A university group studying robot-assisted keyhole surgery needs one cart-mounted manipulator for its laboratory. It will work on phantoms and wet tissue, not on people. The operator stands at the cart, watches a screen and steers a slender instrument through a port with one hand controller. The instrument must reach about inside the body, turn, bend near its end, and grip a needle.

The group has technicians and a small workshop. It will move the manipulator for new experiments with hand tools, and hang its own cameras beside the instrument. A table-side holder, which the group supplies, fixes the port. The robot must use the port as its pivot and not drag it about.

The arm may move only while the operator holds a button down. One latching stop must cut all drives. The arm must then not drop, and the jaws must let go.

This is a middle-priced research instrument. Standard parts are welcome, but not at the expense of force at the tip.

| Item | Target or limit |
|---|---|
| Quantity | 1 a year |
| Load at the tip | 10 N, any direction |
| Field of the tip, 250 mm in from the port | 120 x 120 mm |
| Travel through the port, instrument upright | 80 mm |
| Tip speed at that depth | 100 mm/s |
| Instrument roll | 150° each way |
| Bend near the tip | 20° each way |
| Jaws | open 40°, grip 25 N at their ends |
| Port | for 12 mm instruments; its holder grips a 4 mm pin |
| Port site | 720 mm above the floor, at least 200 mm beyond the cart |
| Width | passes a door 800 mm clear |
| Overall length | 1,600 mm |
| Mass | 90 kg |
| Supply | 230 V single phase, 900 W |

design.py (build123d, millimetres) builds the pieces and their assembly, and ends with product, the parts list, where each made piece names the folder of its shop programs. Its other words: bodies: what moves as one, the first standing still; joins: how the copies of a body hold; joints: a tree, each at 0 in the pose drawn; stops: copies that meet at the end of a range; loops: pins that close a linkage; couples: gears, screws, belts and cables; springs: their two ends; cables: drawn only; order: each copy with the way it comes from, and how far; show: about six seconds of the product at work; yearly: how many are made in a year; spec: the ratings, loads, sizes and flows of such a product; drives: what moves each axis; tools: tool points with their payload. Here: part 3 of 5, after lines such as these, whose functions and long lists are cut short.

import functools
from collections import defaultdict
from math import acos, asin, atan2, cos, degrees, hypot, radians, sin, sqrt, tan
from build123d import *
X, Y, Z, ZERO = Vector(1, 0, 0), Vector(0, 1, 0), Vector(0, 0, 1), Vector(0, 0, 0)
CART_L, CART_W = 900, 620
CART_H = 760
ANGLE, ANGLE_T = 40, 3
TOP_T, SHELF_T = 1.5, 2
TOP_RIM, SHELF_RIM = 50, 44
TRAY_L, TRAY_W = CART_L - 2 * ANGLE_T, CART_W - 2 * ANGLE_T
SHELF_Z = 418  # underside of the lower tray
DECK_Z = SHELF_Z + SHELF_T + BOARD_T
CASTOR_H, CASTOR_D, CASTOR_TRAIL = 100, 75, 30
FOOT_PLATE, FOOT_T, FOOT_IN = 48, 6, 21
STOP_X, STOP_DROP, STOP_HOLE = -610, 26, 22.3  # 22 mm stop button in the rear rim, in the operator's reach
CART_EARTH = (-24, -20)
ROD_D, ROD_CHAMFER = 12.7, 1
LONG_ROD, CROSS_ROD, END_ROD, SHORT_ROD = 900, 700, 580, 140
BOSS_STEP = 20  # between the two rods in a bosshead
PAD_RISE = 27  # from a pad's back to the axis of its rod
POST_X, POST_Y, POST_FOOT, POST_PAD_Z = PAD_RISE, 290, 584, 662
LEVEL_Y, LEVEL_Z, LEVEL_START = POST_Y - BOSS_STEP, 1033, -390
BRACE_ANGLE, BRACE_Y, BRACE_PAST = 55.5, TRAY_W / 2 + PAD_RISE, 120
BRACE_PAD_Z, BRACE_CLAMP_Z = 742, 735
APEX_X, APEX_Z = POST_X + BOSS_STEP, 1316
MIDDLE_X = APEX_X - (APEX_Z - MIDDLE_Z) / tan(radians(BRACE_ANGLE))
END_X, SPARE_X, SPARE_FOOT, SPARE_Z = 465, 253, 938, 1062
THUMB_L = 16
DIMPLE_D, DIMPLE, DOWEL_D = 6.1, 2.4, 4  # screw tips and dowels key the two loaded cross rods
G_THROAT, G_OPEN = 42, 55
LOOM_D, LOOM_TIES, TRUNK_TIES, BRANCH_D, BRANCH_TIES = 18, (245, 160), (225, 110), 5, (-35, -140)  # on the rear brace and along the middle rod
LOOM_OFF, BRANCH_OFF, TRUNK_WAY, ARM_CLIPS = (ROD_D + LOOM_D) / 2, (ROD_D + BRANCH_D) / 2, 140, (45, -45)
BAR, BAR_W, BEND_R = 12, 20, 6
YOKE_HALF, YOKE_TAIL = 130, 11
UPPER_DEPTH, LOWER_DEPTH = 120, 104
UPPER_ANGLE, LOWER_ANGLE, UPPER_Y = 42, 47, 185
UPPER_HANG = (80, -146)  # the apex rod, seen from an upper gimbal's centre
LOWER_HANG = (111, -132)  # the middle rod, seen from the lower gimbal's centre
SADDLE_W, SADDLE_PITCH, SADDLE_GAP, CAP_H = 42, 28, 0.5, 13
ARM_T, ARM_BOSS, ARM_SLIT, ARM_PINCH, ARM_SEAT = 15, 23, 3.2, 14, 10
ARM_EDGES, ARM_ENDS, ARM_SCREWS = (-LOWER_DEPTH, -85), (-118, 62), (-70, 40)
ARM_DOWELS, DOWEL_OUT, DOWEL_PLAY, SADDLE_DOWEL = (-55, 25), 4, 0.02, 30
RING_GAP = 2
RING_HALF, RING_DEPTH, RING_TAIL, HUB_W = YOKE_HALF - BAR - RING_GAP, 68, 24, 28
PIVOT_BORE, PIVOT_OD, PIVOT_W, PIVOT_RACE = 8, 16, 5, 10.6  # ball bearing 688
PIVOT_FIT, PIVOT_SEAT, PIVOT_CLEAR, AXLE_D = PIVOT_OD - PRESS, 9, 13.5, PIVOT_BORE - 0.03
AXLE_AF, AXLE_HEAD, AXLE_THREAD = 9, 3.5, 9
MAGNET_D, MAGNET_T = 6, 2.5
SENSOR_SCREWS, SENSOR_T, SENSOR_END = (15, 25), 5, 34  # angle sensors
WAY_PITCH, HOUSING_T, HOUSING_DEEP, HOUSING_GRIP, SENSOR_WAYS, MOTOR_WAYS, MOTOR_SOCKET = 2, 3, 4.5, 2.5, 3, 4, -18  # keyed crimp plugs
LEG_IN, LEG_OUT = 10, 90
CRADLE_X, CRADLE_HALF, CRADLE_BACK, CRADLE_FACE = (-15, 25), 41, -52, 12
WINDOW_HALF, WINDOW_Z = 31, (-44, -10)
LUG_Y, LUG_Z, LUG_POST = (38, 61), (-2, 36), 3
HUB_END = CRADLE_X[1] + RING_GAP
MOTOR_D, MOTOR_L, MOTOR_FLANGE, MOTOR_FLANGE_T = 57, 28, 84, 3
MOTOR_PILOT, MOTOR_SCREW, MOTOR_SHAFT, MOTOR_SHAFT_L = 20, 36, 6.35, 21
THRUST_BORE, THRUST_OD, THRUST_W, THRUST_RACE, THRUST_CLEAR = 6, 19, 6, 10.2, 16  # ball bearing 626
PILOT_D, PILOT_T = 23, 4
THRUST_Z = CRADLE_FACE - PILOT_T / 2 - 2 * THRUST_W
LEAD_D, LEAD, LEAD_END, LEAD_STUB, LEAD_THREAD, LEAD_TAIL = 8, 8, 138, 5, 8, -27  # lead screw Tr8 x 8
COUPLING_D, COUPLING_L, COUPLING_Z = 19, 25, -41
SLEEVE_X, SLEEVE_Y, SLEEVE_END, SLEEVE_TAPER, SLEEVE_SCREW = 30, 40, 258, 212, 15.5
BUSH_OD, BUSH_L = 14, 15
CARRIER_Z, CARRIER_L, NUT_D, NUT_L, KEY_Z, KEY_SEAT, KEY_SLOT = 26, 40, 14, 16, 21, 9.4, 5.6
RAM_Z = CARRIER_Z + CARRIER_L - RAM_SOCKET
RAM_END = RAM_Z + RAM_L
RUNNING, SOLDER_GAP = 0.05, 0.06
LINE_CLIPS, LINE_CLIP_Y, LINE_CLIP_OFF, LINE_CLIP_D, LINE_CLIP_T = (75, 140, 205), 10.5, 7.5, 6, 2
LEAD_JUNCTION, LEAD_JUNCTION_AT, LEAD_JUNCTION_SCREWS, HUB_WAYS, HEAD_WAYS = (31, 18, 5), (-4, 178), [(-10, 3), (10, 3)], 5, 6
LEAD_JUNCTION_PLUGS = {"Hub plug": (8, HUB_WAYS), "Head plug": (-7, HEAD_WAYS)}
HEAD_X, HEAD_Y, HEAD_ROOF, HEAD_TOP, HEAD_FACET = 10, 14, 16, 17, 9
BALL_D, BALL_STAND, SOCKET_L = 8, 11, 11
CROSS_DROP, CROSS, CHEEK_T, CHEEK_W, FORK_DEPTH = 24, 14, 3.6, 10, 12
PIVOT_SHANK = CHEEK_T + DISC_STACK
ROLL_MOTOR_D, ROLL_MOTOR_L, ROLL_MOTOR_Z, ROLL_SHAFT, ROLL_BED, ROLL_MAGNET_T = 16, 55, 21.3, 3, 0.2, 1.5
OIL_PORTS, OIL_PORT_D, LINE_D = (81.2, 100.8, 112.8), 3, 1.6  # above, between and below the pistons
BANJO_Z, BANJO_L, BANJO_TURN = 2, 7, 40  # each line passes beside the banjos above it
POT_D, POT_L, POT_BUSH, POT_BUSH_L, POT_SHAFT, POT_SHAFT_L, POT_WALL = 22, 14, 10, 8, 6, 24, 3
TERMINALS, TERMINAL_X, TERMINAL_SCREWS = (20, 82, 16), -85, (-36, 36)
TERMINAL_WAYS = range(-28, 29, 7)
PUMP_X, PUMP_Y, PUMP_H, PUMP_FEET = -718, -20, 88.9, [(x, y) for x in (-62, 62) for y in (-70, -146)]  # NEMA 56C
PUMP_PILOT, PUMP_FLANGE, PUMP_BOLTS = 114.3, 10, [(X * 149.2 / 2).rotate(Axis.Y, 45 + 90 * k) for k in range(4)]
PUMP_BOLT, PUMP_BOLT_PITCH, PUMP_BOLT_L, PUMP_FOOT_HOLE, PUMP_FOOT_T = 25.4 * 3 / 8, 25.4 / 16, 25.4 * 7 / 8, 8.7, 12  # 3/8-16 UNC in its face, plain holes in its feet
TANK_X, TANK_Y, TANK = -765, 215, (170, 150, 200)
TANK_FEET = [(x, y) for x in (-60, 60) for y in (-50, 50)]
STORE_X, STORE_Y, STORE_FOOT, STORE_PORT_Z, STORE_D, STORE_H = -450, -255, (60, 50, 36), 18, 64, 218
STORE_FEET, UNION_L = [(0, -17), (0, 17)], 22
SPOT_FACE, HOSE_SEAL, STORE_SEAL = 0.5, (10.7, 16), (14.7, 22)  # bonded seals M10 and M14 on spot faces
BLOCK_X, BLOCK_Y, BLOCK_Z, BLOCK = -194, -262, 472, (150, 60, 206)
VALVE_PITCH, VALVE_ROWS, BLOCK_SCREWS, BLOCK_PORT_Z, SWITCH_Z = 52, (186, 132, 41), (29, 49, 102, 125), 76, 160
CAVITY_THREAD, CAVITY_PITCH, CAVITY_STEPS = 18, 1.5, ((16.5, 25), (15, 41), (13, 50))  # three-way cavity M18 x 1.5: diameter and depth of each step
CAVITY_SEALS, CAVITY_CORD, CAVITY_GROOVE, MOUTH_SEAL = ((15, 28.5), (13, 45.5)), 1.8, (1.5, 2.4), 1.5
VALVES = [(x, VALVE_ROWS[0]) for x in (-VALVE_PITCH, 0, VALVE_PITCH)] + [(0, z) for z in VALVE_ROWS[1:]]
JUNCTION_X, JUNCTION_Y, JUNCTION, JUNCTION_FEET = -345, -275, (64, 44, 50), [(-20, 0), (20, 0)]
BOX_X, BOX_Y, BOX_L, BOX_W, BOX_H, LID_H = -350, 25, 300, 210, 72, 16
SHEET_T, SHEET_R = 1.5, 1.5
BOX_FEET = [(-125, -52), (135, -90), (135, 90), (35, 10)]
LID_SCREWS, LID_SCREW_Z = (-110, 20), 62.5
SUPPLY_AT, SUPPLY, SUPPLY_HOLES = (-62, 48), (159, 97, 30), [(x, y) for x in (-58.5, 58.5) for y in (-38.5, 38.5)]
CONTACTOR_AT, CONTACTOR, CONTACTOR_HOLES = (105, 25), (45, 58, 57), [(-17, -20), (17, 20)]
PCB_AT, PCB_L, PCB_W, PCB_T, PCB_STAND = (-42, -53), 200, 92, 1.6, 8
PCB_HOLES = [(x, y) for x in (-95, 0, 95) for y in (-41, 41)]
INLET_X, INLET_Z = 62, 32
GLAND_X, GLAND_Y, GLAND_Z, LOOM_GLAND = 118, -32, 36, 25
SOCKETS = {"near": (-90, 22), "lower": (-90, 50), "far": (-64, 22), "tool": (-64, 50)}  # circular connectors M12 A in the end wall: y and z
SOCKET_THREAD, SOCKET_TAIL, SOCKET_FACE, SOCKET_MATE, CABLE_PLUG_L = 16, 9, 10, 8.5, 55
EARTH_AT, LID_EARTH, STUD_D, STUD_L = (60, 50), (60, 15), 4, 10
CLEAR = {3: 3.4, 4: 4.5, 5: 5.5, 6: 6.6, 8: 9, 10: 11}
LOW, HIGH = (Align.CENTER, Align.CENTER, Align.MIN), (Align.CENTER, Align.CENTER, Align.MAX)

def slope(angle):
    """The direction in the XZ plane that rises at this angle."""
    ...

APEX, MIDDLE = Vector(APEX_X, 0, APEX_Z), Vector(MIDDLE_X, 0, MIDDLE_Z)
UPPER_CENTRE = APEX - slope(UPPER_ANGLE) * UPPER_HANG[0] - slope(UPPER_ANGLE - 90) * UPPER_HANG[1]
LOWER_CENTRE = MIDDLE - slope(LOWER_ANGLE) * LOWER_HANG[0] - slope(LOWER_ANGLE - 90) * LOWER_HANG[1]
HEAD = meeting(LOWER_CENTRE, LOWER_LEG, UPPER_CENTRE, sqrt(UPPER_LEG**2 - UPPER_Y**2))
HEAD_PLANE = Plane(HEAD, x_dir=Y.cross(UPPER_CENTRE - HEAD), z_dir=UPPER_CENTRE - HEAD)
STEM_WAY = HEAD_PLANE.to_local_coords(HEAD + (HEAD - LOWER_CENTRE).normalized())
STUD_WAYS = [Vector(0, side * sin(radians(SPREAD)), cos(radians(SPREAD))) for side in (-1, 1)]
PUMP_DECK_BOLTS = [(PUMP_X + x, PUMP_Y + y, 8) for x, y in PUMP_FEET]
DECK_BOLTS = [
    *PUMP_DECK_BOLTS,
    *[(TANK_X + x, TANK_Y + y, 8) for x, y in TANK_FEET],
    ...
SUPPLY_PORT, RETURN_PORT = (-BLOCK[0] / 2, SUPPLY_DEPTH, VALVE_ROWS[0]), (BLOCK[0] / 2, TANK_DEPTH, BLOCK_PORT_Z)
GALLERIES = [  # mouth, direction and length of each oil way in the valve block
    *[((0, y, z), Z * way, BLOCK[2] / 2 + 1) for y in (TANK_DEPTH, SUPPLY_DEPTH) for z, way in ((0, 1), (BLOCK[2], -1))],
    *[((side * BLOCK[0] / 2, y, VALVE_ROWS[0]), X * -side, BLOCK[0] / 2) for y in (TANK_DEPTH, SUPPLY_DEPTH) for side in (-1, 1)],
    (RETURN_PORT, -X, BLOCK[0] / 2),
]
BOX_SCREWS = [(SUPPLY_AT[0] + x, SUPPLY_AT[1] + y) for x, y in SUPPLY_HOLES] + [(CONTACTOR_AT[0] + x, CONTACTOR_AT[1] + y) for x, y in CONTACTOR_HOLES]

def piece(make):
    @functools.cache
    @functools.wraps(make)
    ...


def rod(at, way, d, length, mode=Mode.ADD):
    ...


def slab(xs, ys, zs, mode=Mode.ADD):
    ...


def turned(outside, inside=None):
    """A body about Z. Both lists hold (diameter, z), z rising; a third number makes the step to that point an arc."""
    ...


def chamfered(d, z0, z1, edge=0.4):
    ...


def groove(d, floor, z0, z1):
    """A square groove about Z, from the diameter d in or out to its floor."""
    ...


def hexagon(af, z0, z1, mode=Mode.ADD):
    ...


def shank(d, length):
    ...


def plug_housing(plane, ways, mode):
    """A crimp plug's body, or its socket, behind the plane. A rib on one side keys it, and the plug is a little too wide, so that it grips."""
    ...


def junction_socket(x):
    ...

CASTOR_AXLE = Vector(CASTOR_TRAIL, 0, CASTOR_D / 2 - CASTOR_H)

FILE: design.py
@piece
def make_g_clamp_frame():
    """Its anvil's face lies on z = 0."""
    with BuildPart() as p:
        with BuildSketch(Plane.XZ):
            with Locations((G_THROAT + 11, (G_OPEN + 2) / 2)):
                RectangleRounded(2 * G_THROAT, G_OPEN + 24, 14, align=(Align.MAX, Align.CENTER))
            with Locations((G_THROAT, (G_OPEN - 1) / 2)):
                RectangleRounded(2 * G_THROAT, G_OPEN + 3, 4, align=(Align.MAX, Align.CENTER), mode=Mode.SUBTRACT)
            Rectangle(2 * G_THROAT, 4 * G_OPEN, align=(Align.MAX, Align.CENTER), mode=Mode.SUBTRACT)
        extrude(amount=4, both=True)
        rod(Z * -11, Z, 14, 11)
        rod(Z * G_OPEN, Z, 15, 14)
        rod(Z * G_OPEN, Z, 8, 14, Mode.SUBTRACT)
    return p.part


@piece
def make_g_clamp_spindle():
    with BuildPart() as p:
        turned([(14, 0), (14, 2), (8, 6), (8, 60), (12, 60), (12, 72)])
        rod((0, -22, 66), Y, 4, 44)
    return p.part


@piece
def make_thumb_screw():
    with BuildPart() as p:
        turned([*shank(6, THUMB_L), (6, 0), (10, 0), (10, 4), (6, 8)])
        with BuildSketch(Plane.XZ):
            with Locations((0, 12)):
                Ellipse(14, 8.5)
        extrude(amount=2.5, both=True)
    return p.part


@piece
def make_rod_cap():
    with BuildPart() as p:
        turned([(ROD_D + 3, -24), (ROD_D + 3, 0), (ROD_D, 1.5)], [(ROD_D - 0.3, -24), (ROD_D - 0.3, 0), (0, 0), (0, 1.5)])
    return p.part


# ---- Bought units: drives and sensors
SENSOR_SOCKET = Plane((0, -SENSOR_END, SENSOR_T / 2), x_dir=X, z_dir=-Y)
STEPPER_SOCKET = Plane((MOTOR_SOCKET, 0, -MOTOR_L), x_dir=Y, z_dir=-Z)


@piece
def make_angle_sensor():
    with BuildPart() as p:
        with BuildSketch():
            with Locations((0, -SENSOR_END)):
                RectangleRounded(17, SENSOR_END + 10, 3, align=(Align.CENTER, Align.MIN))
            with Locations(*[(0, -y) for y in SENSOR_SCREWS]):
                Circle(CLEAR[3] / 2, mode=Mode.SUBTRACT)
        extrude(amount=SENSOR_T)
        plug_housing(SENSOR_SOCKET, SENSOR_WAYS, Mode.SUBTRACT)
    return p.part


@piece
def make_stepper_case():
    """The flange's face lies on z = 0."""
    t = MOTOR_FLANGE_T
    with BuildPart() as p:
        turned([(16, -MOTOR_L - 4), (20, -MOTOR_L), (MOTOR_D - 8, -MOTOR_L), (MOTOR_D, 4 - MOTOR_L, 4), (MOTOR_D, -16), (MOTOR_D - 1.5, -15.5), (MOTOR_D, -15), (MOTOR_D, -t - 3), (MOTOR_D + 5, -t),
                (MOTOR_FLANGE, -t), (MOTOR_FLANGE, 0), (MOTOR_PILOT - 0.04, 0), (MOTOR_PILOT - 0.04, 2)])
        rod(Z * -MOTOR_L, Z, MOTOR_SHAFT + RUNNING, MOTOR_L + 2, Mode.SUBTRACT)
        rod(Z * -22, Z, 26.4, 16, Mode.SUBTRACT)
        for side in (-1, 1):
            rod((0, side * MOTOR_SCREW, -t), Z, CLEAR[4], t, Mode.SUBTRACT)
        plug_housing(STEPPER_SOCKET, MOTOR_WAYS, Mode.SUBTRACT)
    return p.part


@piece
def make_stepper_rotor():
    with BuildPart() as p:
        turned([(MOTOR_SHAFT, 1 - MOTOR_L), (MOTOR_SHAFT, -21.9), (26, -21.9), (26, -6.1), (MOTOR_SHAFT, -6.1), (MOTOR_SHAFT, MOTOR_SHAFT_L - 0.4), (MOTOR_SHAFT - 0.8, MOTOR_SHAFT_L)])
    return p.part


@piece
def make_coupling():
    with BuildPart() as p:
        turned(chamfered(COUPLING_D, 0, COUPLING_L), [(MOTOR_SHAFT, 0), (MOTOR_SHAFT, 12), (LEAD_STUB, 12), (LEAD_STUB, COUPLING_L)])
        for z in (9, 12, 15):
            groove(COUPLING_D, 13, z, z + 1)
    return p.part


@piece
def make_lead_screw():
    shoulder = THRUST_Z + 2 * THRUST_W
    with BuildPart() as p:
        turned([(LEAD_STUB, LEAD_TAIL), (LEAD_STUB, THRUST_Z - LEAD_THREAD), (THRUST_BORE, THRUST_Z - LEAD_THREAD), (THRUST_BORE, shoulder), (LEAD_D, shoulder), (LEAD_D, LEAD_END - 1), (LEAD_D - 2, LEAD_END)])
    return p.part


@piece
def make_ball_stud():
    """About the ball's centre; the stud points to -Z."""
    with BuildPart() as p:
        turned([*[(d, z - BALL_STAND) for d, z in shank(5, 7)], (5, -BALL_STAND), (5, 3 - BALL_STAND), (3.2, 4.5 - BALL_STAND), (3.2, 0)])
        hexagon(7, -BALL_STAND, 3 - BALL_STAND)
        Sphere(BALL_D / 2)
    return p.part


@piece
def make_ball_socket():
    with BuildPart() as p:
        turned([(8.5, -2.3), (11.4, 0), (11.4, SOCKET_L), (5, SOCKET_L), (5, SOCKET_L + 8.5), (4, SOCKET_L + 9)])
        Sphere(BALL_D / 2 + 0.03, mode=Mode.SUBTRACT)
        for side in (-1, 1):  # spanner flats
            slab((side * 5, side * 7), (-6, 6), (5, SOCKET_L), Mode.SUBTRACT)
    return p.part


@piece
def make_roll_motor():
    with BuildPart() as p:
        turned([(ROLL_MOTOR_D, 0), (ROLL_MOTOR_D, ROLL_MOTOR_L)], [(ROLL_SHAFT + 0.04, 0), (ROLL_SHAFT + 0.04, 6), (0, 6), (0, ROLL_MOTOR_L)])
    return p.part


@piece
def make_roll_motor_shaft():
    with BuildPart() as p:
        rod(Z * -7.8, Z, ROLL_SHAFT, 13.7)
        slab((-2, 2), (ROLL_SHAFT / 2 - 0.3, 2), (-7.8, -2), Mode.SUBTRACT)
    return p.part

@piece
def make_pot_body():
    with BuildPart() as p:
        turned([(POT_D - 2, -POT_L), (POT_D, 1 - POT_L), (POT_D, 0), (POT_BUSH, 0), (POT_BUSH, POT_BUSH_L)])
        rod(Z * -6, Z, POT_SHAFT + 0.04, POT_BUSH_L + 6, Mode.SUBTRACT)
        rod(Z * -6, Z, 12.2, 3.1, Mode.SUBTRACT)
        with Locations(*[(x, 0, -POT_L) for x in (-5, 0, 5)]):
            Box(1.6, 0.6, 3, align=HIGH)
    return p.part


@piece
def make_pot_shaft():
    with BuildPart() as p:
        turned([(12, -5.95), (12, -2.95), (POT_SHAFT, -2.95), (POT_SHAFT, POT_SHAFT_L - 0.4), (POT_SHAFT - 0.8, POT_SHAFT_L)])
        slab((-3, 3), (POT_SHAFT / 2 - 0.5, 4), (POT_BUSH_L + 2, POT_SHAFT_L), Mode.SUBTRACT)
    return p.part


@piece
def make_push_button():
    with BuildPart() as p:
        Box(12, 12, 4, align=LOW)
        rod(Z * 4, Z, 8, 4)
    return p.part


# ---- Bought units: oil
@piece
def make_pump_motor():
    """About the middle of its NEMA 56C face; the fan cowl lies toward -Y."""
    with BuildPart() as p:
        with BuildSketch(Plane.XY):
            with BuildLine():
                Polyline((0, 0), (82, 0), (82, -14), (78, -18), (78, -196), (84, -196), (84, -246))
                RadiusArc((84, -246), (58, -272), 26)
                Polyline((58, -272), (0, -272), (0, 0))
            make_face()
        revolve(axis=Axis.Y)
        with BuildSketch(Plane.XZ.offset(272)):  # grille
            for radius, count in ((14, 6), (27, 12), (40, 18), (52, 24)):
                with PolarLocations(radius, count):
                    Rectangle(8, 7)
        extrude(amount=-12, mode=Mode.SUBTRACT)
        with BuildSketch(Plane.XZ.offset(135)):  # terminal box
            with Locations((83, -10)):
                RectangleRounded(42, 98, 6)
        extrude(amount=48, both=True)
        with BuildSketch(Plane((104, -135, -10), x_dir=Y, z_dir=X)):  # its cover, with the rating plate and four screws
            RectangleRounded(92, 84, 5)
        extrude(amount=1.5)
        slab((105.5, 106), (-163, -107), (-42, 22))
        for y in (-174, -96):
            for z in (-45, 25):
                rod((105.5, y, z), X, 7, 2)
        for k in range(3):  # screws of the cowl
            out = X.rotate(Axis.Y, 30 + 120 * k)
            rod(out * 83 - Y * 204, out, 7, 3.5)
        slab((-78, 78), (-166, -50), (-PUMP_H, PUMP_FOOT_T - PUMP_H))
        rod((-78, -185, 44), Y, 44, 110)  # capacitor
        rod((88, -87, 10), Y, 18, 16)  # cable gland
        rod(ZERO, Y, PUMP_PILOT, 3)
        for at in PUMP_BOLTS:
            rod(at, -Y, PUMP_BOLT, 14, Mode.SUBTRACT)
        for x, y in PUMP_FEET:
            rod((x, y, -PUMP_H), Z, PUMP_FOOT_HOLE, PUMP_FOOT_T, Mode.SUBTRACT)
    return p.part


PUMP_PORTS = [Vector(36, 105, -18), Vector(36, 105, 18)]  # suction, pressure


@piece
def make_gear_pump():
    with BuildPart() as p:
        with BuildSketch(Plane.XY):
            Polygon((0, 4), (PUMP_PILOT / 2 + 0.05, 4), (PUMP_PILOT / 2 + 0.05, 0), (82, 0), (82, PUMP_FLANGE), (62, PUMP_FLANGE), (46, 72), (0, 72), align=None)
        revolve(axis=Axis.Y)
        with BuildSketch(Plane.XZ.offset(-72)):
            RectangleRounded(72, 80, 12)
        extrude(amount=-66)
        for at in PUMP_BOLTS:
            rod(at, Y, 10.3, PUMP_FLANGE, Mode.SUBTRACT)
        rod((0, 122, 40), Z, 18, 22)  # cap of the relief valve, which opens from the outlet to the inlet
        for at in PUMP_PORTS:
            rod(at, -X, 10, 9, Mode.SUBTRACT)
    return p.part


TANK_PORTS = [Vector(TANK[0] / 2, -10, 30), Vector(TANK[0] / 2, 45, 110)]  # suction, return
LEAK_PORT = Vector(TANK[0] / 2, -45, 175)  # above the oil


@piece
def make_tank():
    with BuildPart() as p:
        with BuildSketch():
            RectangleRounded(*TANK[:2], 16)
        extrude(amount=TANK[2])
        with BuildSketch(Plane.XY.offset(TANK[2] - 6)):
            RectangleRounded(TANK[0] + 8, TANK[1] + 8, 20)
        extrude(amount=6)
        rod((-40, 20, TANK[2]), Z, 44, 24)  # filler and breather
        for at in TANK_PORTS:
            rod(at, -X, 10, 9, Mode.SUBTRACT)
        rod(LEAK_PORT, -X, 5, 7, Mode.SUBTRACT)
        for x, y in TANK_FEET:
            rod((x, y, 0), Z, 8, 12, Mode.SUBTRACT)
    return p.part


@piece
def make_accumulator():
    with BuildPart() as p:
        turned([(14, -11), (14, MOUTH_SEAL), (20, MOUTH_SEAL), (20, 8), (STORE_D - 8, 8), (STORE_D, 12, 4), (STORE_D, STORE_H - 5), (STORE_D - 10, STORE_H, 5)])
        hexagon(24, MOUTH_SEAL, 8)
        rod(Z * -11, Z, 7, 30, Mode.SUBTRACT)
        rod(Z * (STORE_H - 8), Z, 16, 8, Mode.SUBTRACT)  # gas valve
    return p.part


@piece
def make_filter():
    with BuildPart() as p:
        turned([(10, -8), (10, MOUTH_SEAL), (17, MOUTH_SEAL), (17, 5), (22, 7), (22, 30), (12, 32), (12, 46)], [(6, -8), (6, 46)])
        hexagon(21, 22, 30)
        rod(Z * -8, Z, 6, 54, Mode.SUBTRACT)
    return p.part


@piece
def make_hose_union():
    with BuildPart() as p:
        turned([(10, -7), (10, MOUTH_SEAL), (12, MOUTH_SEAL), (12, UNION_L)])
        hexagon(17, MOUTH_SEAL, 7)
        rod(Z * -7, Z, 6, UNION_L + 7, Mode.SUBTRACT)
    return p.part


@piece
def make_hose_elbow():
    with BuildPart() as p:
        rod(Z * -8, Z, 10, 8 + MOUTH_SEAL)
        hexagon(17, MOUTH_SEAL, 7)  # the stud, on which the elbow swivels
        hexagon(14, 7, 22)
        slab((-8, 8), (-8, 8), (22, 38))
        rod((8, 0, 30), X, 15, 8)
        rod((16, 0, 30), X, 12, 12)
        rod(Z * -8, Z, 6, 41, Mode.SUBTRACT)
        rod(Z * 30, X, 6, 28, Mode.SUBTRACT)
    return p.part


@piece
def make_line_union():
    with BuildPart() as p:
        turned([(5, -5), (5, 0), (6, 0), (6, 14)])
        hexagon(8, 0, 5)
        rod(Z * -5, Z, LINE_D, 19, Mode.SUBTRACT)
    return p.part


@piece
def make_port_union():
    """A banjo. Its ring is turned to the line, which leaves along X, before its hollow bolt is tightened."""
    with BuildPart() as p:
        turned([(OIL_PORT_D, -3), (OIL_PORT_D, 0), (5.5, 0), (5.5, 2 * BANJO_Z)])
        hexagon(4.5, 2 * BANJO_Z, 2 * BANJO_Z + 2)
        rod(Z * BANJO_Z, X, 2.8, BANJO_L)
        rod(Z * -3, Z, 1.2, BANJO_Z + 4, Mode.SUBTRACT)
        rod(Z * BANJO_Z, X, 1, BANJO_L, Mode.SUBTRACT)
        rod((BANJO_L / 2, 0, BANJO_Z), X, LINE_D, BANJO_L / 2, Mode.SUBTRACT)
    return p.part


@piece
def make_cartridge():
    """The block's face lies on z = 0. Its waists lie at the tank and supply galleries, and each land has an O-ring."""
    (upper, upper_at), (lower, lower_at), (deep, wide) = *CAVITY_SEALS, CAVITY_GROOVE
    with BuildPart() as p:
        turned([(lower - 0.06, -48), (lower - 0.06, -42), (8, -42), (8, -31.5), (upper - 0.06, -31.5), (upper - 0.06, -25), (8, -25), (8, -11.5), (CAVITY_THREAD, -11.5), (CAVITY_THREAD, MOUTH_SEAL),
                (22, MOUTH_SEAL), (22, 6), (34, 6), (34, 29), (31, 31)])
        for d, at in ((upper, upper_at), (lower, lower_at)):
            groove(d, d - 2 * deep, -at - wide / 2, wide / 2 - at)
        hexagon(24, MOUTH_SEAL, 6)
        hexagon(8, 25, 31, Mode.SUBTRACT)
    return p.part


# ---- Bought units: electrics
@piece
def make_junction_box():
    with BuildPart() as p:
        Box(*JUNCTION, align=LOW)
        fillet(p.edges().filter_by(Axis.Z), 5)
        chamfer(p.edges().group_by(Axis.Z)[-1], 1.5)
        with BuildSketch(Plane.XY.offset(JUNCTION[2] - 7)):  # seam of the lid
            Rectangle(*JUNCTION[:2])
            RectangleRounded(JUNCTION[0] - 1.2, JUNCTION[1] - 1.2, 4.4, mode=Mode.SUBTRACT)
        extrude(amount=0.6, mode=Mode.SUBTRACT)
        for x, y in JUNCTION_FEET:
            rod((x, y, 0), Z, 6, 10, Mode.SUBTRACT)
    return p.part


@piece
def make_power_supply():
    l, w, h = SUPPLY
    with BuildPart() as p:
        Box(l, w, h, align=LOW)
        slab((l / 2 - 17, l / 2), (-w / 2, w / 2), (16, h), Mode.SUBTRACT)
        with Locations(*[(l / 2 - 8, 9.5 * k, 16) for k in range(-3, 4)]):  # terminals
            Cylinder(3, 2, align=LOW)
        with Locations(*[(x, 0, h) for x in range(-65, 50, 10)]):  # vents
            Box(4, 70, 1, align=HIGH, mode=Mode.SUBTRACT)
        for x, y in SUPPLY_HOLES:
            rod((x, y, 0), Z, 3, 4, Mode.SUBTRACT)
    return p.part


@piece
def make_contactor():
    l, w, h = CONTACTOR
    with BuildPart() as p:
        Box(l, w, h - 17, align=LOW)
        Box(l, w - 26, h, align=LOW)
        with Locations(*[(x, y, h - 17) for x in (-15, -5, 5, 15) for y in (-22, 22)]):  # terminals
            Cylinder(3, 2, align=LOW)
        for x, y in CONTACTOR_HOLES:
            rod((x, y, 0), Z, 3, 6, Mode.SUBTRACT)
    return p.part


@piece
def make_terminal_block():
    with BuildPart() as p:
        Box(*TERMINALS, align=LOW)
        with Locations(*[(0, y, TERMINALS[2]) for y in TERMINAL_WAYS]):
            Cylinder(2, 2, align=HIGH, mode=Mode.SUBTRACT)
        for y in TERMINAL_SCREWS:
            rod((0, y, 0), Z, CLEAR[3], TERMINALS[2], Mode.SUBTRACT)
    return p.part


# ---- Emergency stop and mains inlet, to their data sheets
STOP_D = 22  # threaded body in the hole
STOP_COLLAR = 29.5  # collar diameter
STOP_COLLAR_H = 11  # collar height
STOP_HEAD = 40  # mushroom head diameter
STOP_HEAD_H = 19  # head height
STOP_RISE = 39  # head's top above the panel, without a key
STOP_TRAVEL = 5  # travel to the latch
STOP_KEY_D = 0  # lock barrel in the head, 0 for twist release
STOP_PANEL = 2  # panel thickness that it is drawn for
STOP_MAX_PANEL = 5  # thickest panel
STOP_NUT = 29  # fixing ring diameter
STOP_NUT_H = 6  # fixing ring height
STOP_DEEP = 47  # depth behind the panel's front, without solder tabs
STOP_BLOCK_W = 10  # width of one contact block
STOP_BLOCK_L = 38  # length of the contact blocks
STOP_BLOCKS = 2  # contact blocks side by side
STOP_SCREW = 5.5  # head of a terminal screw, turned from behind (0: solder tabs)
STOP_TERM_W = 0  # solder tab's width (0: screw terminals)
STOP_TERM_T = 0  # solder tab's thickness
STOP_TERM_L = 0  # solder tab's length


def make_stop_body():
    with BuildPart() as body:
        Cylinder(STOP_COLLAR / 2, STOP_COLLAR_H, align=(Align.CENTER, Align.CENTER, Align.MIN))
        fillet(body.edges().group_by(Axis.Z)[-1], 1.2)
        Cylinder(STOP_D / 2, STOP_MAX_PANEL + STOP_NUT_H + 2, rotation=(180, 0, 0), align=(Align.CENTER, Align.CENTER, Align.MIN))
        with Locations((0, 0, STOP_COLLAR_H)):
            Cylinder(0.41 * STOP_D + 0.15, 2 * STOP_TRAVEL + 2, mode=Mode.SUBTRACT)  # the head's stem slides here
    return body.part


def make_stop_head():
    with BuildPart() as head:
        with Locations((0, 0, STOP_RISE - STOP_HEAD_H / 2)):
            Cylinder(STOP_HEAD / 2, STOP_HEAD_H)
        fillet(head.edges().group_by(Axis.Z)[-1], 0.5 * STOP_HEAD_H)
        fillet(head.edges().group_by(Axis.Z)[0], 1.5)
        with Locations((0, 0, STOP_COLLAR_H - 0.8)):
            Cylinder(0.41 * STOP_D, STOP_RISE - STOP_COLLAR_H - 2, align=(Align.CENTER, Align.CENTER, Align.MIN))
        if STOP_KEY_D:
            with Locations((0, 0, STOP_RISE - 1)):
                Cylinder(STOP_KEY_D / 2, 5, align=(Align.CENTER, Align.CENTER, Align.MIN))
            with Locations((0, 0, STOP_RISE + 4)):
                Box(2, 0.55 * STOP_KEY_D, 6, mode=Mode.SUBTRACT)  # keyway
        else:
            with BuildSketch(Plane.XY.offset(STOP_RISE)):  # arrows that show the way to turn
                for a in (0, 120, 240):
                    SlotArc(CenterArc((0, 0), 0.19 * STOP_HEAD, a, 60), 0.035 * STOP_HEAD)
                    with Locations(Location((0.19 * STOP_HEAD * cos(radians(a)), 0.19 * STOP_HEAD * sin(radians(a)), 0), (0, 0, a + 30))):
                        RegularPolygon(0.07 * STOP_HEAD, 3)
            extrude(amount=-0.7, mode=Mode.SUBTRACT)
    return head.part


def make_stop_nut():
    with BuildPart() as nut:
        with Locations((0, 0, -STOP_PANEL - STOP_NUT_H / 2)):
            Cylinder(STOP_NUT / 2, STOP_NUT_H)
            with PolarLocations(STOP_NUT / 2, 12):
                Cylinder(0.05 * STOP_NUT, STOP_NUT_H, mode=Mode.SUBTRACT)
            Cylinder(STOP_D / 2, STOP_NUT_H, mode=Mode.SUBTRACT)
    return nut.part


def make_stop_contacts():
    top = -STOP_MAX_PANEL - STOP_NUT_H - 2
    with BuildPart() as contacts:
        with Locations((0, 0, top - 3)):
            Box(STOP_COLLAR, STOP_COLLAR, 6)  # coupling on the body's end
        fillet(contacts.edges().filter_by(Axis.Z), 2)
        with Locations((0, 0, (top - 6 - STOP_DEEP) / 2)):
            with GridLocations(STOP_BLOCK_W, 0, STOP_BLOCKS, 1):
                Box(STOP_BLOCK_W - 0.3, STOP_BLOCK_L, STOP_DEEP + top - 6)
        if STOP_SCREW:
            with GridLocations(STOP_BLOCK_W, STOP_BLOCK_L, STOP_BLOCKS, 2):
                with Locations((0, 0, 8 - STOP_DEEP)):
                    Box(4.5, 12, 4.5, mode=Mode.SUBTRACT)  # the wire goes in at the block's end
            with GridLocations(STOP_BLOCK_W, STOP_BLOCK_L - 10, STOP_BLOCKS, 2):
                with Locations((0, 0, -STOP_DEEP)):
                    Cylinder(STOP_SCREW / 2 + 0.5, 6, mode=Mode.SUBTRACT)
                with Locations((0, 0, 2.2 - STOP_DEEP)):
                    Cylinder(STOP_SCREW / 2, 2.4)  # terminal screw, sunk
                with Locations((0, 0, 1 - STOP_DEEP)):
                    Box(STOP_SCREW, 1, 1.6, mode=Mode.SUBTRACT)
        else:
            with Locations((0, 0, -STOP_DEEP - STOP_TERM_L / 2)):
                with GridLocations(STOP_BLOCK_W, STOP_BLOCK_L - 1.6 * STOP_TERM_W, STOP_BLOCKS, 2):
                    Box(STOP_TERM_W, STOP_TERM_T, STOP_TERM_L)
    return contacts.part


MAINS_W = 31  # overall width
MAINS_H = 51.5  # overall height
MAINS_CORE = 31  # width of the flange without its screw lugs
MAINS_T = 3  # flange thickness
MAINS_CUT_W = 27.5  # cut-out width
MAINS_CUT_H = 47.5  # cut-out height
MAINS_CUT_R = 2  # largest corner radius of the cut-out
MAINS_SCREWS = []  # screws from the middle, along x; none if it snaps in
MAINS_SCREW = 3.4  # screw hole, countersunk for M3
MAINS_CLIPS = [-1, 1]  # sides with a snap, -1 and 1; none if it is screwed
MAINS_PANEL = 1.5  # panel thickness (snap-in: exact, screwed: the most)
MAINS_INLET_Y = -13.5  # middle of the inlet from the middle of the cut-out
MAINS_FUSE_Y = [0.3]  # middle of the fuse drawer; none without a fuse
MAINS_SWITCH_Y = 14  # middle of the switch
MAINS_TILT = 9  # the rocker's tilt to either side
MAINS_BEHIND = 24  # depth of the body behind the panel's outside
MAINS_TAB = 4.8  # tab width, 0.8 thick
MAINS_TAB_L = 8  # tab length


def make_mains_inlet():
    floor = MAINS_T - 16.5  # the pins stand on it
    with BuildPart() as inlet:
        with BuildSketch():
            RectangleRounded(MAINS_CORE, MAINS_H, 2)
            for x in MAINS_SCREWS:
                with Locations((x, 0)):
                    Circle(MAINS_W / 2 - abs(x))
            make_hull()
        extrude(amount=MAINS_T)
        with BuildSketch():
            RectangleRounded(MAINS_CUT_W - 0.4, MAINS_CUT_H - 0.4, MAINS_CUT_R + 0.3)
        extrude(amount=-MAINS_BEHIND)
        with BuildSketch(Plane.XY.offset(MAINS_T)):
            with Locations((0, MAINS_INLET_Y)):
                Polygon((-12.3, -8.3), (12.3, -8.3), (12.3, 3.3), (7.3, 8.3), (-7.3, 8.3), (-12.3, 3.3), align=None)
        extrude(amount=-16.5, mode=Mode.SUBTRACT)
        with Locations((-7, MAINS_INLET_Y - 2, floor - 0.5), (7, MAINS_INLET_Y - 2, floor - 0.5), (0, MAINS_INLET_Y + 2, floor - 0.5)):
            Box(2, 4, 15.5, align=(Align.CENTER, Align.CENTER, Align.MIN))
        with Locations((-7, MAINS_INLET_Y - 2, -MAINS_BEHIND), (7, MAINS_INLET_Y - 2, -MAINS_BEHIND), (0, MAINS_INLET_Y + 2, -MAINS_BEHIND), *[(x, MAINS_SWITCH_Y + y, -MAINS_BEHIND) for x in (-4, 4) for y in (-3.5, 3.5)]):
            Box(0.8, MAINS_TAB, 2 * MAINS_TAB_L)
        with Locations((0, MAINS_SWITCH_Y, MAINS_T)):
            Box(19.2, 13, 18, mode=Mode.SUBTRACT)  # the rocker's well
        for x in MAINS_SCREWS:
            with Locations((x, 0, MAINS_T)):
                CounterSinkHole(MAINS_SCREW / 2, 3.2)
        for side in MAINS_CLIPS:  # snaps that spring out behind the panel
            with BuildSketch(Plane.XZ):
                Polygon((side * (MAINS_CUT_W / 2 - 0.5), -MAINS_PANEL - 0.1), (side * (MAINS_CUT_W / 2 + 1), -MAINS_PANEL - 0.1), (side * (MAINS_CUT_W / 2 - 0.5), -MAINS_PANEL - 7), align=None)
            extrude(amount=4, both=True)
        for y in MAINS_FUSE_Y:
            with BuildSketch(Plane.XY.offset(MAINS_T)):
                with Locations((0, y)):
                    Rectangle(24, 8)
                    Rectangle(23, 7, mode=Mode.SUBTRACT)
                with Locations((0, y - 3)):
                    Rectangle(7, 2)  # notch to pull the drawer out
            extrude(amount=-1.5, mode=Mode.SUBTRACT)
    return inlet.part


def make_mains_rocker():
    with BuildPart() as rocker:
        with BuildSketch(Plane.XZ):
            Polygon((-8.8, 3.2), (0, 1.8), (8.8, 3.2), (8.2, -3), (-8.2, -3), align=None)
        extrude(amount=6.3, both=True)
    return rocker.part.moved(Location((0, MAINS_SWITCH_Y, MAINS_T - 1), (0, -MAINS_TILT, 0)))


# ---- Where each copy lies, what it moves with, and the order of assembly
spots, bodies, joins, order = defaultdict(list), defaultdict(list, frame=[]), [], []
joints, stops, loops, couples, drives, springs = [], [], [], [], [], []
# Axles, pivot screws, key screws, ball joints, set screws and the wrist's fork go in with a medium thread locker.
FASTENERS = {"Cap screw": "ISO4762", "Button screw": "ISO7380", "Countersunk screw": "ISO10642", "Set screw": "ISO4026"}


def frame(origin, z=Z, x=None):
    return Plane(origin, x_dir=x, z_dir=z).location


def point(at, *local):
    return Plane(at).from_local_coords(Vector(*local))


def towards(at, way):
    return point(at, way) - at.position


def place(name, at, body="frame"):
    spots[name].append(at)
    bodies[body].append(f"{name}-{len(spots[name])}")
    return bodies[body][-1]


def put(steps, copies, *moves):
    """The moves lead from its place outward."""
    way = {"path": list(moves)} if len(moves) > 1 else {"from": moves[0].normalized(), "travel": moves[0].length} if moves else {}
    steps.append({"put": list(copies), **way})


def fit(steps, name, at, body="frame", move=Z * 30, join=None):
    """Places a copy and puts it in along a move given in its own coordinates."""
    copy = place(name, at, body)
    put(steps, [copy], *([towards(at, move)] if steps else []))
    if join:
        joins.append([copy, *join])
    return copy


def screws(steps, kind, d, length, ats, body="frame"):
    copies = [place(f"{kind} M{d}x{length}", at, body) for at in ats]
    put(steps, copies, towards(ats[0], Z * (length + 2)))
    return copies


def group(steps, name, inner, *moves):
    first = not any("put" in step for step in steps)
    steps.append({"group": name, "steps": inner})
    put(steps, ["@" + name], *(() if first else moves))


def joint(name, kind, on, moves, at, axis, **more):
    joints.append({"name": name, "type": kind, "on": on, "moves": moves, "at": at, "axis": axis, **more})


def tie(steps, name, ats, on, body="frame"):
    copies = [place(name, at, body) for at in ats]
    steps.append({"put": copies, "in_place": "tied"})
    joins.extend([copy, on, "tie"] for copy in copies)


def bearing(steps, size, at, housing, housed, turning, move):
    outer, inner = place(f"Bearing {size} outer", at, housed), place(f"Bearing {size} inner", at, turning)
    put(steps, [outer, inner], towards(at, move))
    joins.append([outer, housing, "press"])
    return inner


def earth_stud(steps, at, sheet, t, *onward):
    fit(steps, "Earth stud", at, move=Z * -12, join=(sheet, "press"))
    for name, z in (("Earth lock washer", t), ("Earth nut", t + 0.5)):
        put(steps, [place(name, at * Pos(0, 0, z))], towards(at, Z * 12), *onward)


def lay_cart():
    middle = X * -CART_L / 2
    lower = fit(order, "Lower tray", frame(middle + Z * SHELF_Z, Z, X))
    corners = [frame(middle + (sx * CART_L / 2, sy * CART_W / 2, CASTOR_H + FOOT_T), Z, way) for sx, sy, way in ((-1, -1, X), (1, -1, Y), (1, 1, -X), (-1, 1, -Y))]
    legs = [fit(order, "Cart leg", at, move=(X + Y) * -45, join=(lower, "weld")) for at in corners]
    top = fit(order, "Top tray", frame(middle + Z * CART_H, -Z, X), move=Z * -60)
    for at, leg in zip(corners, legs):
        joins.append([top, leg, "weld"])  # MIG, as are the other seams of the cart
        fit(order, "Foot plate", at * Pos(FOOT_IN, FOOT_IN, -FOOT_T), move=Z * -20, join=(leg, "weld"))
    earth_stud(order, frame((*CART_EARTH, SHELF_Z), Z, X), lower, SHELF_T, Z * SHELF_RIM, X * 60)
    for at in corners:
        head = frame(point(at, FOOT_IN, FOOT_IN, -FOOT_T), Z, X)
        put(order, [place("Castor fork", head), place("Castor wheel", head * frame(CASTOR_AXLE, Y))], Z * -30)
        put(order, [place("Castor nut", head * Pos(0, 0, FOOT_T))], Z * 25, towards(at, X * 60), towards(at, Y * -60))
    put(order, [place("Shelf board", frame(middle + Z * (SHELF_Z + SHELF_T), Z, X))], Z * SHELF_RIM, Y * -(CART_W + 30))


def on_deck(x, y):
    return frame((x, y, DECK_Z), Z, X)


def wall_socket(name):
    return on_deck(BOX_X, BOX_Y) * frame((BOX_L / 2 - SHEET_T, *SOCKETS[name]), X, Y)


def lay_control_box():
    steps, at, floor = [], on_deck(BOX_X, BOX_Y), SHEET_T
    box = fit(steps, "Control box", at)
    for x, y in BOX_FEET:
        fit(steps, "Clinch nut", at * Pos(x, y, floor), move=Z * 10, join=(box, "press"))
    for x, y in PCB_HOLES:
        fit(steps, "Standoff", at * Pos(PCB_AT[0] + x, PCB_AT[1] + y), move=Z * -10, join=(box, "press"))
    earth_stud(steps, at * Pos(*EARTH_AT), box, floor)
    fit(steps, "Power supply", at * Pos(*SUPPLY_AT, floor), move=Z * 80)
    fit(steps, "Contactor", at * Pos(*CONTACTOR_AT, floor), move=Z * 80)
    screws(steps, "Button screw", 3, 5, [at * frame((x, y, 0), -Z) for x, y in BOX_SCREWS])
    fit(steps, "Control board", at * Pos(*PCB_AT, PCB_STAND), move=Z * 80)
    screws(steps, "Button screw", 3, 6, [at * Pos(PCB_AT[0] + x, PCB_AT[1] + y, PCB_STAND + PCB_T) for x, y in PCB_HOLES])
    inlet = at * frame((INLET_X, BOX_W / 2, INLET_Z), Y, Z)
    mains = [place("Mains inlet", inlet), place("Mains rocker", inlet, "rocker")]
    put(steps, mains, Y * 40)
    joins.append([mains[0], box, "snap"])
    joint("mains switch", "hinge", "frame", "rocker", point(inlet, 0, MAINS_SWITCH_Y, MAINS_T - 1), towards(inlet, Y), range=[0, 2 * MAINS_TILT], holds_by=mains)
    gland = at * frame((GLAND_X, BOX_W / 2, GLAND_Z), Y, X)
    fit(steps, "Cable gland", gland, move=Z * 12)
    fit(steps, "Gland nut", gland * frame(Z * -floor, -Z), move=Z * 10)
    gland = at * frame((BOX_L / 2, GLAND_Y, GLAND_Z), X, Z)
    fit(steps, "Loom gland", gland, move=Z * 12)
    fit(steps, "Loom gland nut", gland * frame(Z * -floor, -Z, X), move=Z * 10)
    for name in SOCKETS:  # The tool's has twelve ways, so that no leg's plug fits it.
        kind, socket = "Tool" if name == "tool" else "Leg", wall_socket(name)
        fit(steps, f"{kind} socket", socket, move=Z * -12)
        fit(steps, "Socket nut", socket * Pos(0, 0, floor), move=Z * 10)
        fit(steps, f"{kind} plug", socket * Pos(0, 0, SOCKET_FACE), move=Z * 10)
    lid_steps = []
    lid = fit(lid_steps, "Box lid", at * frame(Z * (BOX_H + floor), -Z, X))
    earth_stud(lid_steps, at * frame((*LID_EARTH, BOX_H + floor), -Z, X), lid, floor)
    group(steps, "lid", lid_steps, Z * 25)
    for side in (-1, 1):
        put(steps, [place("Lid screw", at * frame((x, side * (BOX_W / 2 + floor), LID_SCREW_Z), Y * side)) for x in LID_SCREWS], Y * side * 12)
    group(order, "control box", steps, Z * 30, Y * -500)


def sealed(steps, name, at):
    """A fitting with a parallel thread M10 x 1, on its bonded seal."""
    for piece_name in ("Hose seal", name):
        fit(steps, piece_name, at, move=Z * 12)


def lay_power_unit():
    lift = Z * 26
    steps, at = [], on_deck(TANK_X, TANK_Y)
    fit(steps, "Tank", at)
    for port in TANK_PORTS:
        sealed(steps, "Hose union", at * frame(port, X))
    fit(steps, "Line union", at * frame(LEAK_PORT, X), move=Z * 10)
    group(order, "tank", steps, lift, Y * 220)
    axis = frame((PUMP_X, PUMP_Y, DECK_Z + PUMP_H), Z, X)
    steps = []
    fit(steps, "Pump motor", axis)
    fit(steps, "Gear pump", axis, move=Y * 20)
    put(steps, [place("Pump screw", axis * frame(at + Y * PUMP_FLANGE, Y)) for at in PUMP_BOLTS], Y * 25)
    for port in PUMP_PORTS:
        sealed(steps, "Hose union", axis * frame(port, X))
    group(order, "pump", steps, lift, Y * -470)
    steps, at, t = [], frame((BLOCK_X, BLOCK_Y, BLOCK_Z), Z, X), BLOCK[1]
    fit(steps, "Valve block", at)  # switch, plugs and line unions go in with anaerobic thread sealant
    fit(steps, "Pressure switch", at * frame((0, t, SWITCH_Z), Y, X), move=Z * 12)
    for mouth, way, _ in GALLERIES:
        if mouth in (SUPPLY_PORT, RETURN_PORT):
            sealed(steps, "Hose union", at * frame(mouth, -way))
        else:
            fit(steps, "Screw plug", at * frame(mouth, -way), move=Z * 12)
    for x, z in VALVES[:3]:
        fit(steps, "Line union", at * frame((x, t, z), Y), move=Z * 10)
    fit(steps, "Block bracket", on_deck(BLOCK_X, BLOCK_Y + t), move=Y * 20)
    screws(steps, "Cap screw", 5, 65, [at * frame((side * VALVE_PITCH, 0, z), -Y) for side in (-1, 1) for z in BLOCK_SCREWS])
    for k, (name, (x, z)) in enumerate(zip(("Proportional valve", "Low-pressure valve", "Low-pressure valve", "Relief valve", "Dump valve"), VALVES), 1):
        valve_steps, seat = [], at * frame((x, 0, z), -Y)
        fit(valve_steps, name, seat)
        fit(valve_steps, "Bonded seal", seat, move=Z * -52)
        for ring, (_, depth) in zip(("Upper valve seal", "Lower valve seal"), CAVITY_SEALS):
            fit(valve_steps, ring, seat * Pos(0, 0, -depth), move=Z * (depth - 51))
        group(steps, f"valve {k}", valve_steps, Y * -52)
    group(order, "valve block", steps, lift, Y * -200)
    steps, at = [], on_deck(STORE_X, STORE_Y)
    fit(steps, "Accumulator foot", at)
    for name, way in (("Filter", -X), ("Hose elbow", X)):
        sealed(steps, name, at * frame(way * (STORE_FOOT[0] / 2 - SPOT_FACE) + Z * STORE_PORT_Z, way, Z))
    seat = at * Pos(0, 0, STORE_FOOT[2] - SPOT_FACE)
    fit(steps, "Accumulator seal", seat, move=Z * 10)
    group(order, "accumulator foot", steps, lift, Y * -120)
    put(order, [place("Accumulator", seat)], Z * 14, Y * -120)
    put(order, [place("Junction box", on_deck(JUNCTION_X, JUNCTION_Y))], lift, Y * -100)
    for size, length in ((8, 30), (6, 30), (5, 25)):
        screws(order, "Cap screw", size, length, [frame((x, y, SHELF_Z), -Z) for x, y, d in DECK_BOLTS[len(PUMP_DECK_BOLTS):] if d == size])
    for x, y, d in PUMP_DECK_BOLTS:
        for name, z in (("Foot washer", PUMP_FOOT_T), ("Foot nut", PUMP_FOOT_T + 1.6)):
            put(order, [place(name, on_deck(x, y) * Pos(0, 0, z))], X * (60 if x > PUMP_X else -60), lift, Y * -260)
    screws(order, "Cap screw", 8, 45, [frame((x, y, SHELF_Z), -Z) for x, y, _ in PUMP_DECK_BOLTS])
    stop = frame((STOP_X, TRAY_W / 2, CART_H - STOP_DROP), Y, X)
    button = [place("Stop button", stop), place("Stop head", stop, "stop head")]
    put(order, button, Y * 25)
    put(order, [place("Stop button nut", stop * Pos(0, 0, STOP_PANEL - TOP_T))], Y * -20, Z * -60, Y * 100)
    put(order, [place("Stop contacts", stop)], Y * -10, Z * -60, Y * 120)
    joint("stop", "slide", "frame", "stop head", point(stop, 0, 0, STOP_RISE), -Y, range=[0, STOP_TRAVEL], holds_by=button)


def lay_scaffold():
    up, clamped = slope(BRACE_ANGLE), []
    off = slope(BRACE_ANGLE - 90) * BOSS_STEP  # from a brace to the cross rods that it carries

    def boss(name, at, way, across, slide, ends=("Thumb screw", "Thumb screw"), dimple=0):
        """A bosshead that slides onto the rod through at; its other rod lies across from there, and may have a dimple for the screw."""
        copy = frame(at + across / 2, across, way)
        fit(order, name, copy, move=X * slide)
        clamped.extend((kind, frame(at + across / 2 + across.normalized() * side * ((BOSS_STEP + ROD_D) / 2 - sunk), across * side, X if across.Y else across.cross(Y)))
                       for side, kind, sunk in zip((-1, 1), ends, (0, dimple)) if kind)

    def anchor(pad_at, clamp_at, throat, steel, start, way):
        """A G-clamp squeezes rod, pad and the cart's steel together."""
        out = towards(pad_at, Z)
        fit(order, "Pad", pad_at)
        copy = place("Long rod", frame(start, way))
        put(order, [copy], out * 30)
        anvil = frame(clamp_at + out * ROD_D / 2, -out, throat)
        put(order, [place("G-clamp frame", anvil), place("G-clamp spindle", anvil * Pos(0, 0, ROD_D / 2 + PAD_RISE + steel))], throat * 60)
        return copy

    for side in (-1, 1):
        post, level, apex, middle = Vector(POST_X, side * POST_Y, 0), Vector(0, side * LEVEL_Y, LEVEL_Z), APEX + Y * side * BRACE_Y - off, MIDDLE + Y * side * BRACE_Y - off
        on_brace = [apex - up * ((apex.Z - z) / up.Z) for z in (BRACE_PAD_Z, BRACE_CLAMP_Z)]
        anchor(frame((0, post.Y, POST_PAD_Z), X, Z), post + Z * POST_PAD_Z, Y * -side, ANGLE_T, post + Z * POST_FOOT, Z)
        brace = anchor(frame(on_brace[0] - Y * side * PAD_RISE, Y * side, up), on_brace[1], -Z, TOP_T, apex + up * (BRACE_PAST - LONG_ROD), up)
        boss("Bright bosshead", post + Z * LEVEL_Z, Z, Y * -side * BOSS_STEP, 480, ("Thumb screw", "Set screw"))
        boss("Black bosshead", post + Z * APEX_Z, Z, X * BOSS_STEP, 200, dimple=DIMPLE)
        boss("Black bosshead", middle, up, off, 470, dimple=DIMPLE)
        boss("Black bosshead", apex, up, off, 150, dimple=DIMPLE)
        level_rod = fit(order, "Long rod", frame(level + X * LEVEL_START, X), move=Z * 450)
        boss("Black bosshead", level + X * MIDDLE_X, -X, Z * BOSS_STEP, 280, dimple=DIMPLE)
        if side > 0:
            tie(order, "Cable tie", [frame(middle - up * below, up, Y) for below in LOOM_TIES], brace)
            # Spare clamps, parked on the rear level rod
            boss("Bright bosshead", level + X * SPARE_X, X, Y * BOSS_STEP, 280)
            fit(order, "Short rod", frame((SPARE_X, POST_Y, SPARE_FOOT)), move=Z * 120)
            boss("Bright bosshead", Vector(SPARE_X, POST_Y, SPARE_Z), Z, X * BOSS_STEP, 35, (None, None))
            clamped.append(("Thumb screw", frame((SPARE_X - ROD_D / 2, POST_Y, SPARE_Z), -X, Z)))
            clamped.append(("Thumb screw", frame((SPARE_X + BOSS_STEP + ROD_D / 2, POST_Y, SPARE_Z), X, Z)))
        boss("Black bosshead", level + X * END_X, X, Z * -BOSS_STEP, 70, ("Thumb screw", None))
        fit(order, "Rod cap", frame(level + X * (LEVEL_START + LONG_ROD), X), join=(level_rod, "press"))
    arm_at = frame(LOWER_CENTRE, Y, slope(LOWER_ANGLE))
    arm_steps = []
    arm = fit(arm_steps, "Carrier arm", arm_at * Pos(0, 0, BAR_W / 2))
    for x in ARM_DOWELS:
        fit(arm_steps, "Arm dowel", arm_at * Pos(x, BAR / 2 - LOWER_DEPTH, BAR_W / 2 - DOWEL_OUT), move=Z * -15, join=(arm, "press"))
    for x in ARM_CLIPS:
        fit(arm_steps, "Cable clip", arm_at * Pos(x, sum(ARM_EDGES) / 2, BAR_W / 2 + ARM_T), move=Z * 8, join=(arm, "glue"))
    group(order, "carrier arm", arm_steps, towards(arm_at, Y * -150))
    _, middle_rod = (fit(order, name, frame(at, Y, X), move=Z * -(CROSS_ROD + 10)) for name, at in (("Apex rod", APEX), ("Middle rod", MIDDLE)))
    screws(order, "Set screw", 6, 16, [arm_at * frame((LOWER_HANG[0] + ROD_D / 2 - DIMPLE + 16, LOWER_HANG[1], (BAR_W + ARM_T) / 2), X)])
    screws(order, "Cap screw", 5, 25, [arm_at * frame((LOWER_HANG[0] + ARM_SEAT, LOWER_HANG[1] - ARM_PINCH, (BAR_W + ARM_T) / 2), X)])
    joins.append([arm, middle_rod, "clamp"])
    for name, places in (("Cable tie", TRUNK_TIES), ("Branch tie", BRANCH_TIES)):
        tie(order, name, [frame(MIDDLE + Y * y, Y, slope(TRUNK_WAY)) for y in places], middle_rod)
    return clamped


def sensor(steps, at, axle_copy, body, turning):
    """A Hall sensor over the magnet in an axle's head; at lies on the frame's face."""
    top = PIVOT_W + AXLE_HEAD - PIVOT_SEAT
    fit(steps, "Sensor magnet", at * Pos(0, 0, top - MAGNET_T), turning, Z * 8, (axle_copy, "glue"))
    case = fit(steps, "Angle sensor", at, body, Z * 10)
    screws(steps, "Button screw", 3, 10, [at * Pos(0, -y, SENSOR_T) for y in SENSOR_SCREWS], body)
    return "Sensor plug", at * SENSOR_SOCKET.location, body, case

def on_sleeve(y, z):
    """A place on the lower sleeve's rear face, with Y toward the gimbal."""
    return frame((-SLEEVE_X / 2, y, z), -X, Y)


def lay_leg(name, centre, angle, outward, kind):
    """One leg in its gimbal. Gives its steps, its frames, and the pieces of its ram."""
    a, d = slope(angle), (HEAD - centre).normalized()
    b = a.cross(d).normalized()
    b *= 1 if b.Y * outward > 0 else -1
    yoke_at, ring_at, at = frame(centre, Y, a), frame(centre, b.cross(a), a), frame(centre, d, b)
    ring, cradle, rotor, ram = (f"{name} {part}" for part in ("ring", "cradle", "rotor", "ram"))
    flip = Rot(0, 0, 180 if outward > 0 else 0)  # the key's slot faces the rear

    ring_steps, sockets = [], []
    ring_copy = fit(ring_steps, "Gimbal ring", ring_at, ring)
    bearing(ring_steps, 688, at * frame(X * HUB_END, X), ring_copy, ring, cradle, Z * -10)
    fit(ring_steps, "Axle tube", at * frame(X * (HUB_END + PIVOT_W), X), cradle, Z * 40)
    bearing(ring_steps, 688, at * frame(X * (RING_DEPTH - PIVOT_SEAT), X), ring_copy, ring, cradle, Z * 15)

    drive_steps, ram_steps, sleeve_steps = [], [], []
    cradle_copy = fit(drive_steps, "Cradle", at, cradle)
    for side in (-1, 1):
        fit(drive_steps, "Loom post", at * Pos(0, side * sum(LUG_Y) / 2, LUG_Z[1] - 8), cradle, Z * 12, (cradle_copy, "press"))
    for k in (0, 1):  # the lock nut clamps their inner rings
        bearing(drive_steps, 626, at * Pos(0, 0, THRUST_Z + k * THRUST_W), cradle_copy, cradle, rotor, Z * 20)
    fit(drive_steps, "Bearing ring", at * Pos(0, 0, CRADLE_FACE - PILOT_T / 2), cradle, Z * 10)
    screw, nut = place("Lead screw", at, rotor), place("Lead nut", at * Pos(0, 0, CARRIER_Z), ram)
    put(drive_steps, [screw, nut], d * 45)
    fit(drive_steps, "Lock nut", at * frame(Z * THRUST_Z, -Z), rotor, Z * 60)
    carrier = fit(ram_steps, "Nut carrier", at * flip * Pos(0, 0, CARRIER_Z), ram)
    tube = fit(ram_steps, "Ram tube", at * Pos(0, 0, RAM_Z), ram, Z * 20, (carrier, "solder"))  # silver solder, as is the end piece
    end = fit(ram_steps, "Ram plug" if kind == "Upper" else "Stem", at * Pos(0, 0, RAM_END), ram, Z * 20, (tube, "solder"))
    group(drive_steps, f"{name} ram", ram_steps, d * 120)
    if kind == "Upper":
        sleeve_copy = fit(sleeve_steps, "Upper sleeve", at * flip, cradle)
        fit(sleeve_steps, "Ram bush", at * Pos(0, 0, SLEEVE_END - BUSH_L - 1), cradle, Z * 20, (sleeve_copy, "press"))
    else:
        fit(sleeve_steps, "Lower sleeve", at * flip, cradle)
        clips, junction = [at * on_sleeve(LINE_CLIP_Y, z) for z in LINE_CLIPS], at * on_sleeve(*LEAD_JUNCTION_AT)
        for clip in clips:
            fit(sleeve_steps, "Line clip", clip, cradle, Z * 10)
        block = fit(sleeve_steps, "Lead junction", junction, cradle, Z * 10)
        sockets += [(plug_name, junction * junction_socket(x).location, cradle, block) for plug_name, (x, _) in LEAD_JUNCTION_PLUGS.items()]
        screws(sleeve_steps, "Button screw", 3, 8, [spot * Pos(0, 0, LINE_CLIP_T) for spot in (*clips, *[junction * Pos(x, y) for x, y in LEAD_JUNCTION_SCREWS])], cradle)
    group(drive_steps, f"{name} sleeve", sleeve_steps, d * 320)
    key, = screws(drive_steps, "Cap screw", 3, 4, [at * flip * frame((-KEY_SEAT, 0, CARRIER_Z + KEY_Z), -X)], ram)
    put(drive_steps, [place("Cap screw M4x35", at * frame((0, side * SLEEVE_SCREW, WINDOW_Z[1]), -Z), cradle) for side in (-1, 1)], d * -80)
    coupling = fit(drive_steps, "Coupling", at * Pos(0, 0, COUPLING_Z), rotor, Z * -40, (screw, "clamp"))
    case, shaft = place("Stepper case", at * Pos(0, 0, CRADLE_BACK), cradle), place("Stepper rotor", at * Pos(0, 0, CRADLE_BACK), rotor)
    put(drive_steps, [case, shaft], d * -25)
    screws(drive_steps, "Button screw", 4, 10, [at * frame((0, side * MOTOR_SCREW, CRADLE_BACK - MOTOR_FLANGE_T), -Z) for side in (-1, 1)], cradle)
    joins.append([coupling, shaft, "clamp"])
    joins.append([nut, carrier, "glue"])  # retaining compound

    fit(ring_steps, "Axle spacer", at * frame(X * CRADLE_X[1], X), cradle, Z * -20)
    group(ring_steps, f"{name} drive", drive_steps, b * -70)
    long_axle = fit(ring_steps, "Long axle", at * frame(X * CRADLE_X[1], X), cradle, Z * 58)
    inner_socket = sensor(ring_steps, frame(centre + b * RING_DEPTH, b, a.cross(b)), long_axle, ring, cradle)

    steps = []
    yoke_copy = fit(steps, f"{kind} yoke", yoke_at)
    ends = [yoke_at * frame(X * side * YOKE_HALF, X * side, Z * -side) for side in (-1, 1)]
    arm_rings = [bearing(steps, 688, end_at * Pos(0, 0, -PIVOT_SEAT), yoke_copy, "frame", ring, Z * 15) for end_at in ends]
    group(steps, f"{name} ring", ring_steps, towards(yoke_at, Y * 130))
    axles = [fit(steps, "Short axle", end_at * Pos(0, 0, -BAR - RING_GAP), ring, Z * 28, (inner, "glue")) for end_at, inner in zip(ends, arm_rings)]  # weak retaining compound
    outer_socket = sensor(steps, ends[0], axles[0], "frame", ring)
    sockets = [("Motor plug", at * Pos(0, 0, CRADLE_BACK) * STEPPER_SOCKET.location, cradle, case), inner_socket, outer_socket, *sockets]
    if kind == "Upper":  # One dowel holds the saddle on the yoke, and sets both on the apex rod.
        hanger = yoke_at * Pos(*UPPER_HANG)
        dowel = fit(steps, "Saddle dowel", hanger * frame(Y * (ROD_D / 2 - DOWEL_OUT), Y), move=Z * -12, join=(yoke_copy, "press"))
        fit(steps, "Saddle", hanger, move=Y * -30, join=(dowel, "press"))

    # The gimbals follow the legs and can't turn all round; the loops set their ranges
    joint(f"{name} outer", "hinge", "frame", ring, centre, a)
    joint(f"{name} inner", "hinge", ring, cradle, centre, b)
    joint(f"{name} leg", "slide", cradle, ram, centre, d, range=[-LEG_IN, LEG_OUT])
    joint(f"{name} screw", "hinge", cradle, rotor, centre, d)
    couples.append({"follows": f"{name} screw", "drive": f"{name} leg", "ratio": -360 / LEAD, "between": [screw, nut], "unit": True})
    # A lead of 8 at 55 %, less the nut's drag: 138 N at rest, 100 N to 100 mm/s, 85 N at 120 mm/s. Drag and detent hold 70 N without power.
    # 100 N at 100 mm/s takes 1.1 A: 2 V in the winding, 18 V of back EMF and 10 V across them in its inductance, 23 V together.
    drives.append({"joint": f"{name} leg", "by": [case, shaft], "rated": 100, "peak": 138, "speed": 120})
    return steps, dict(yoke=yoke_at, ring=ring_at, leg=at, outward=outward, sockets=sockets), [nut, carrier, tube, end, key]


def pivot(steps, at, body, disc=None, lug=CHEEK_T):
    """A pivot screw, and a pair of disc springs in series that press the lug on its seat."""
    seats = (at * Pos(0, 0, lug), at * frame(Z * PIVOT_SHANK, -Z)) if disc else ()
    discs = [place(disc, seat, body) for seat in seats]
    for copy in discs:
        put(steps, [copy], towards(at, Z * 8))
    fit(steps, "Pivot screw", at, body, Z * 14)
    return discs


def lay_tripod():
    """Each leg is set on its dowels and screwed fast by itself. The head goes on last, with the upper rams drawn in; their ball studs are then turned into it."""
    frames, drawn_in, head_at = {}, {}, HEAD_PLANE.location
    steps, frames["lower"], _ = lay_leg("lower", LOWER_CENTRE, LOWER_ANGLE, -1, "Lower")
    group(order, "lower leg", steps, Y * -10, X * 700)
    screws(order, "Cap screw", 5, 30, [frames["lower"]["yoke"] * frame((x, BAR / 2 - LOWER_DEPTH, -BAR_W / 2), -Z) for x in ARM_SCREWS])
    for name, side, way in zip(("near", "far"), (-1, 1), STUD_WAYS):
        steps, frames[name], ram = lay_leg(name, UPPER_CENTRE + Y * side * UPPER_Y, UPPER_ANGLE, side, "Upper")
        hanger, ball = frames[name]["yoke"] * Pos(*UPPER_HANG), head_at * frame(way * (HEAD_ROOF + BALL_STAND), way, X)
        ram += [place("Ball stud", ball, "lower ram"), place("Ball socket", ball, f"{name} ram")]
        put(steps, ram[-2:], towards(ball, Z * -12))
        loops.append({"between": ["lower ram", f"{name} ram"], "type": "ball", "at": ball.position, "axis": towards(ball, Z)})
        group(order, f"{name} leg", steps, towards(hanger, Y * 7), X * 100, slope(45) * 600)
        fit(order, "Saddle cap", hanger * Rot(0, 0, 180), move=Y * 20)
        screws(order, "Cap screw", 5, 50, [hanger * frame((x * SADDLE_PITCH / 2, -CAP_H, 0), -Y) for x in (-1, 1)])
        drawn_in |= dict.fromkeys(ram, towards(frames[name]["leg"], Z * -LEG_IN))
    steps = []
    head = fit(steps, "Head", head_at, "lower ram")
    fit(steps, "Hall sensor", head_at * frame(Z * (FORK_DEPTH - CROSS_DROP), -Z, Y), "lower ram", Z * 20, (head, "glue"))  # reads the swing
    group(order, "head", steps, towards(head_at, STEM_WAY * 25))
    order[-1]["aside"] = drawn_in
    fit(order, "Head pin", head_at * frame(Y * -12, Y), "lower ram", Z * 30, (head, "press"))
    return frames, head


def across_wrist(wrist, spot, length):
    """The place of a pin along X."""
    return wrist * frame(Vector(spot) - X * length / 2, X)
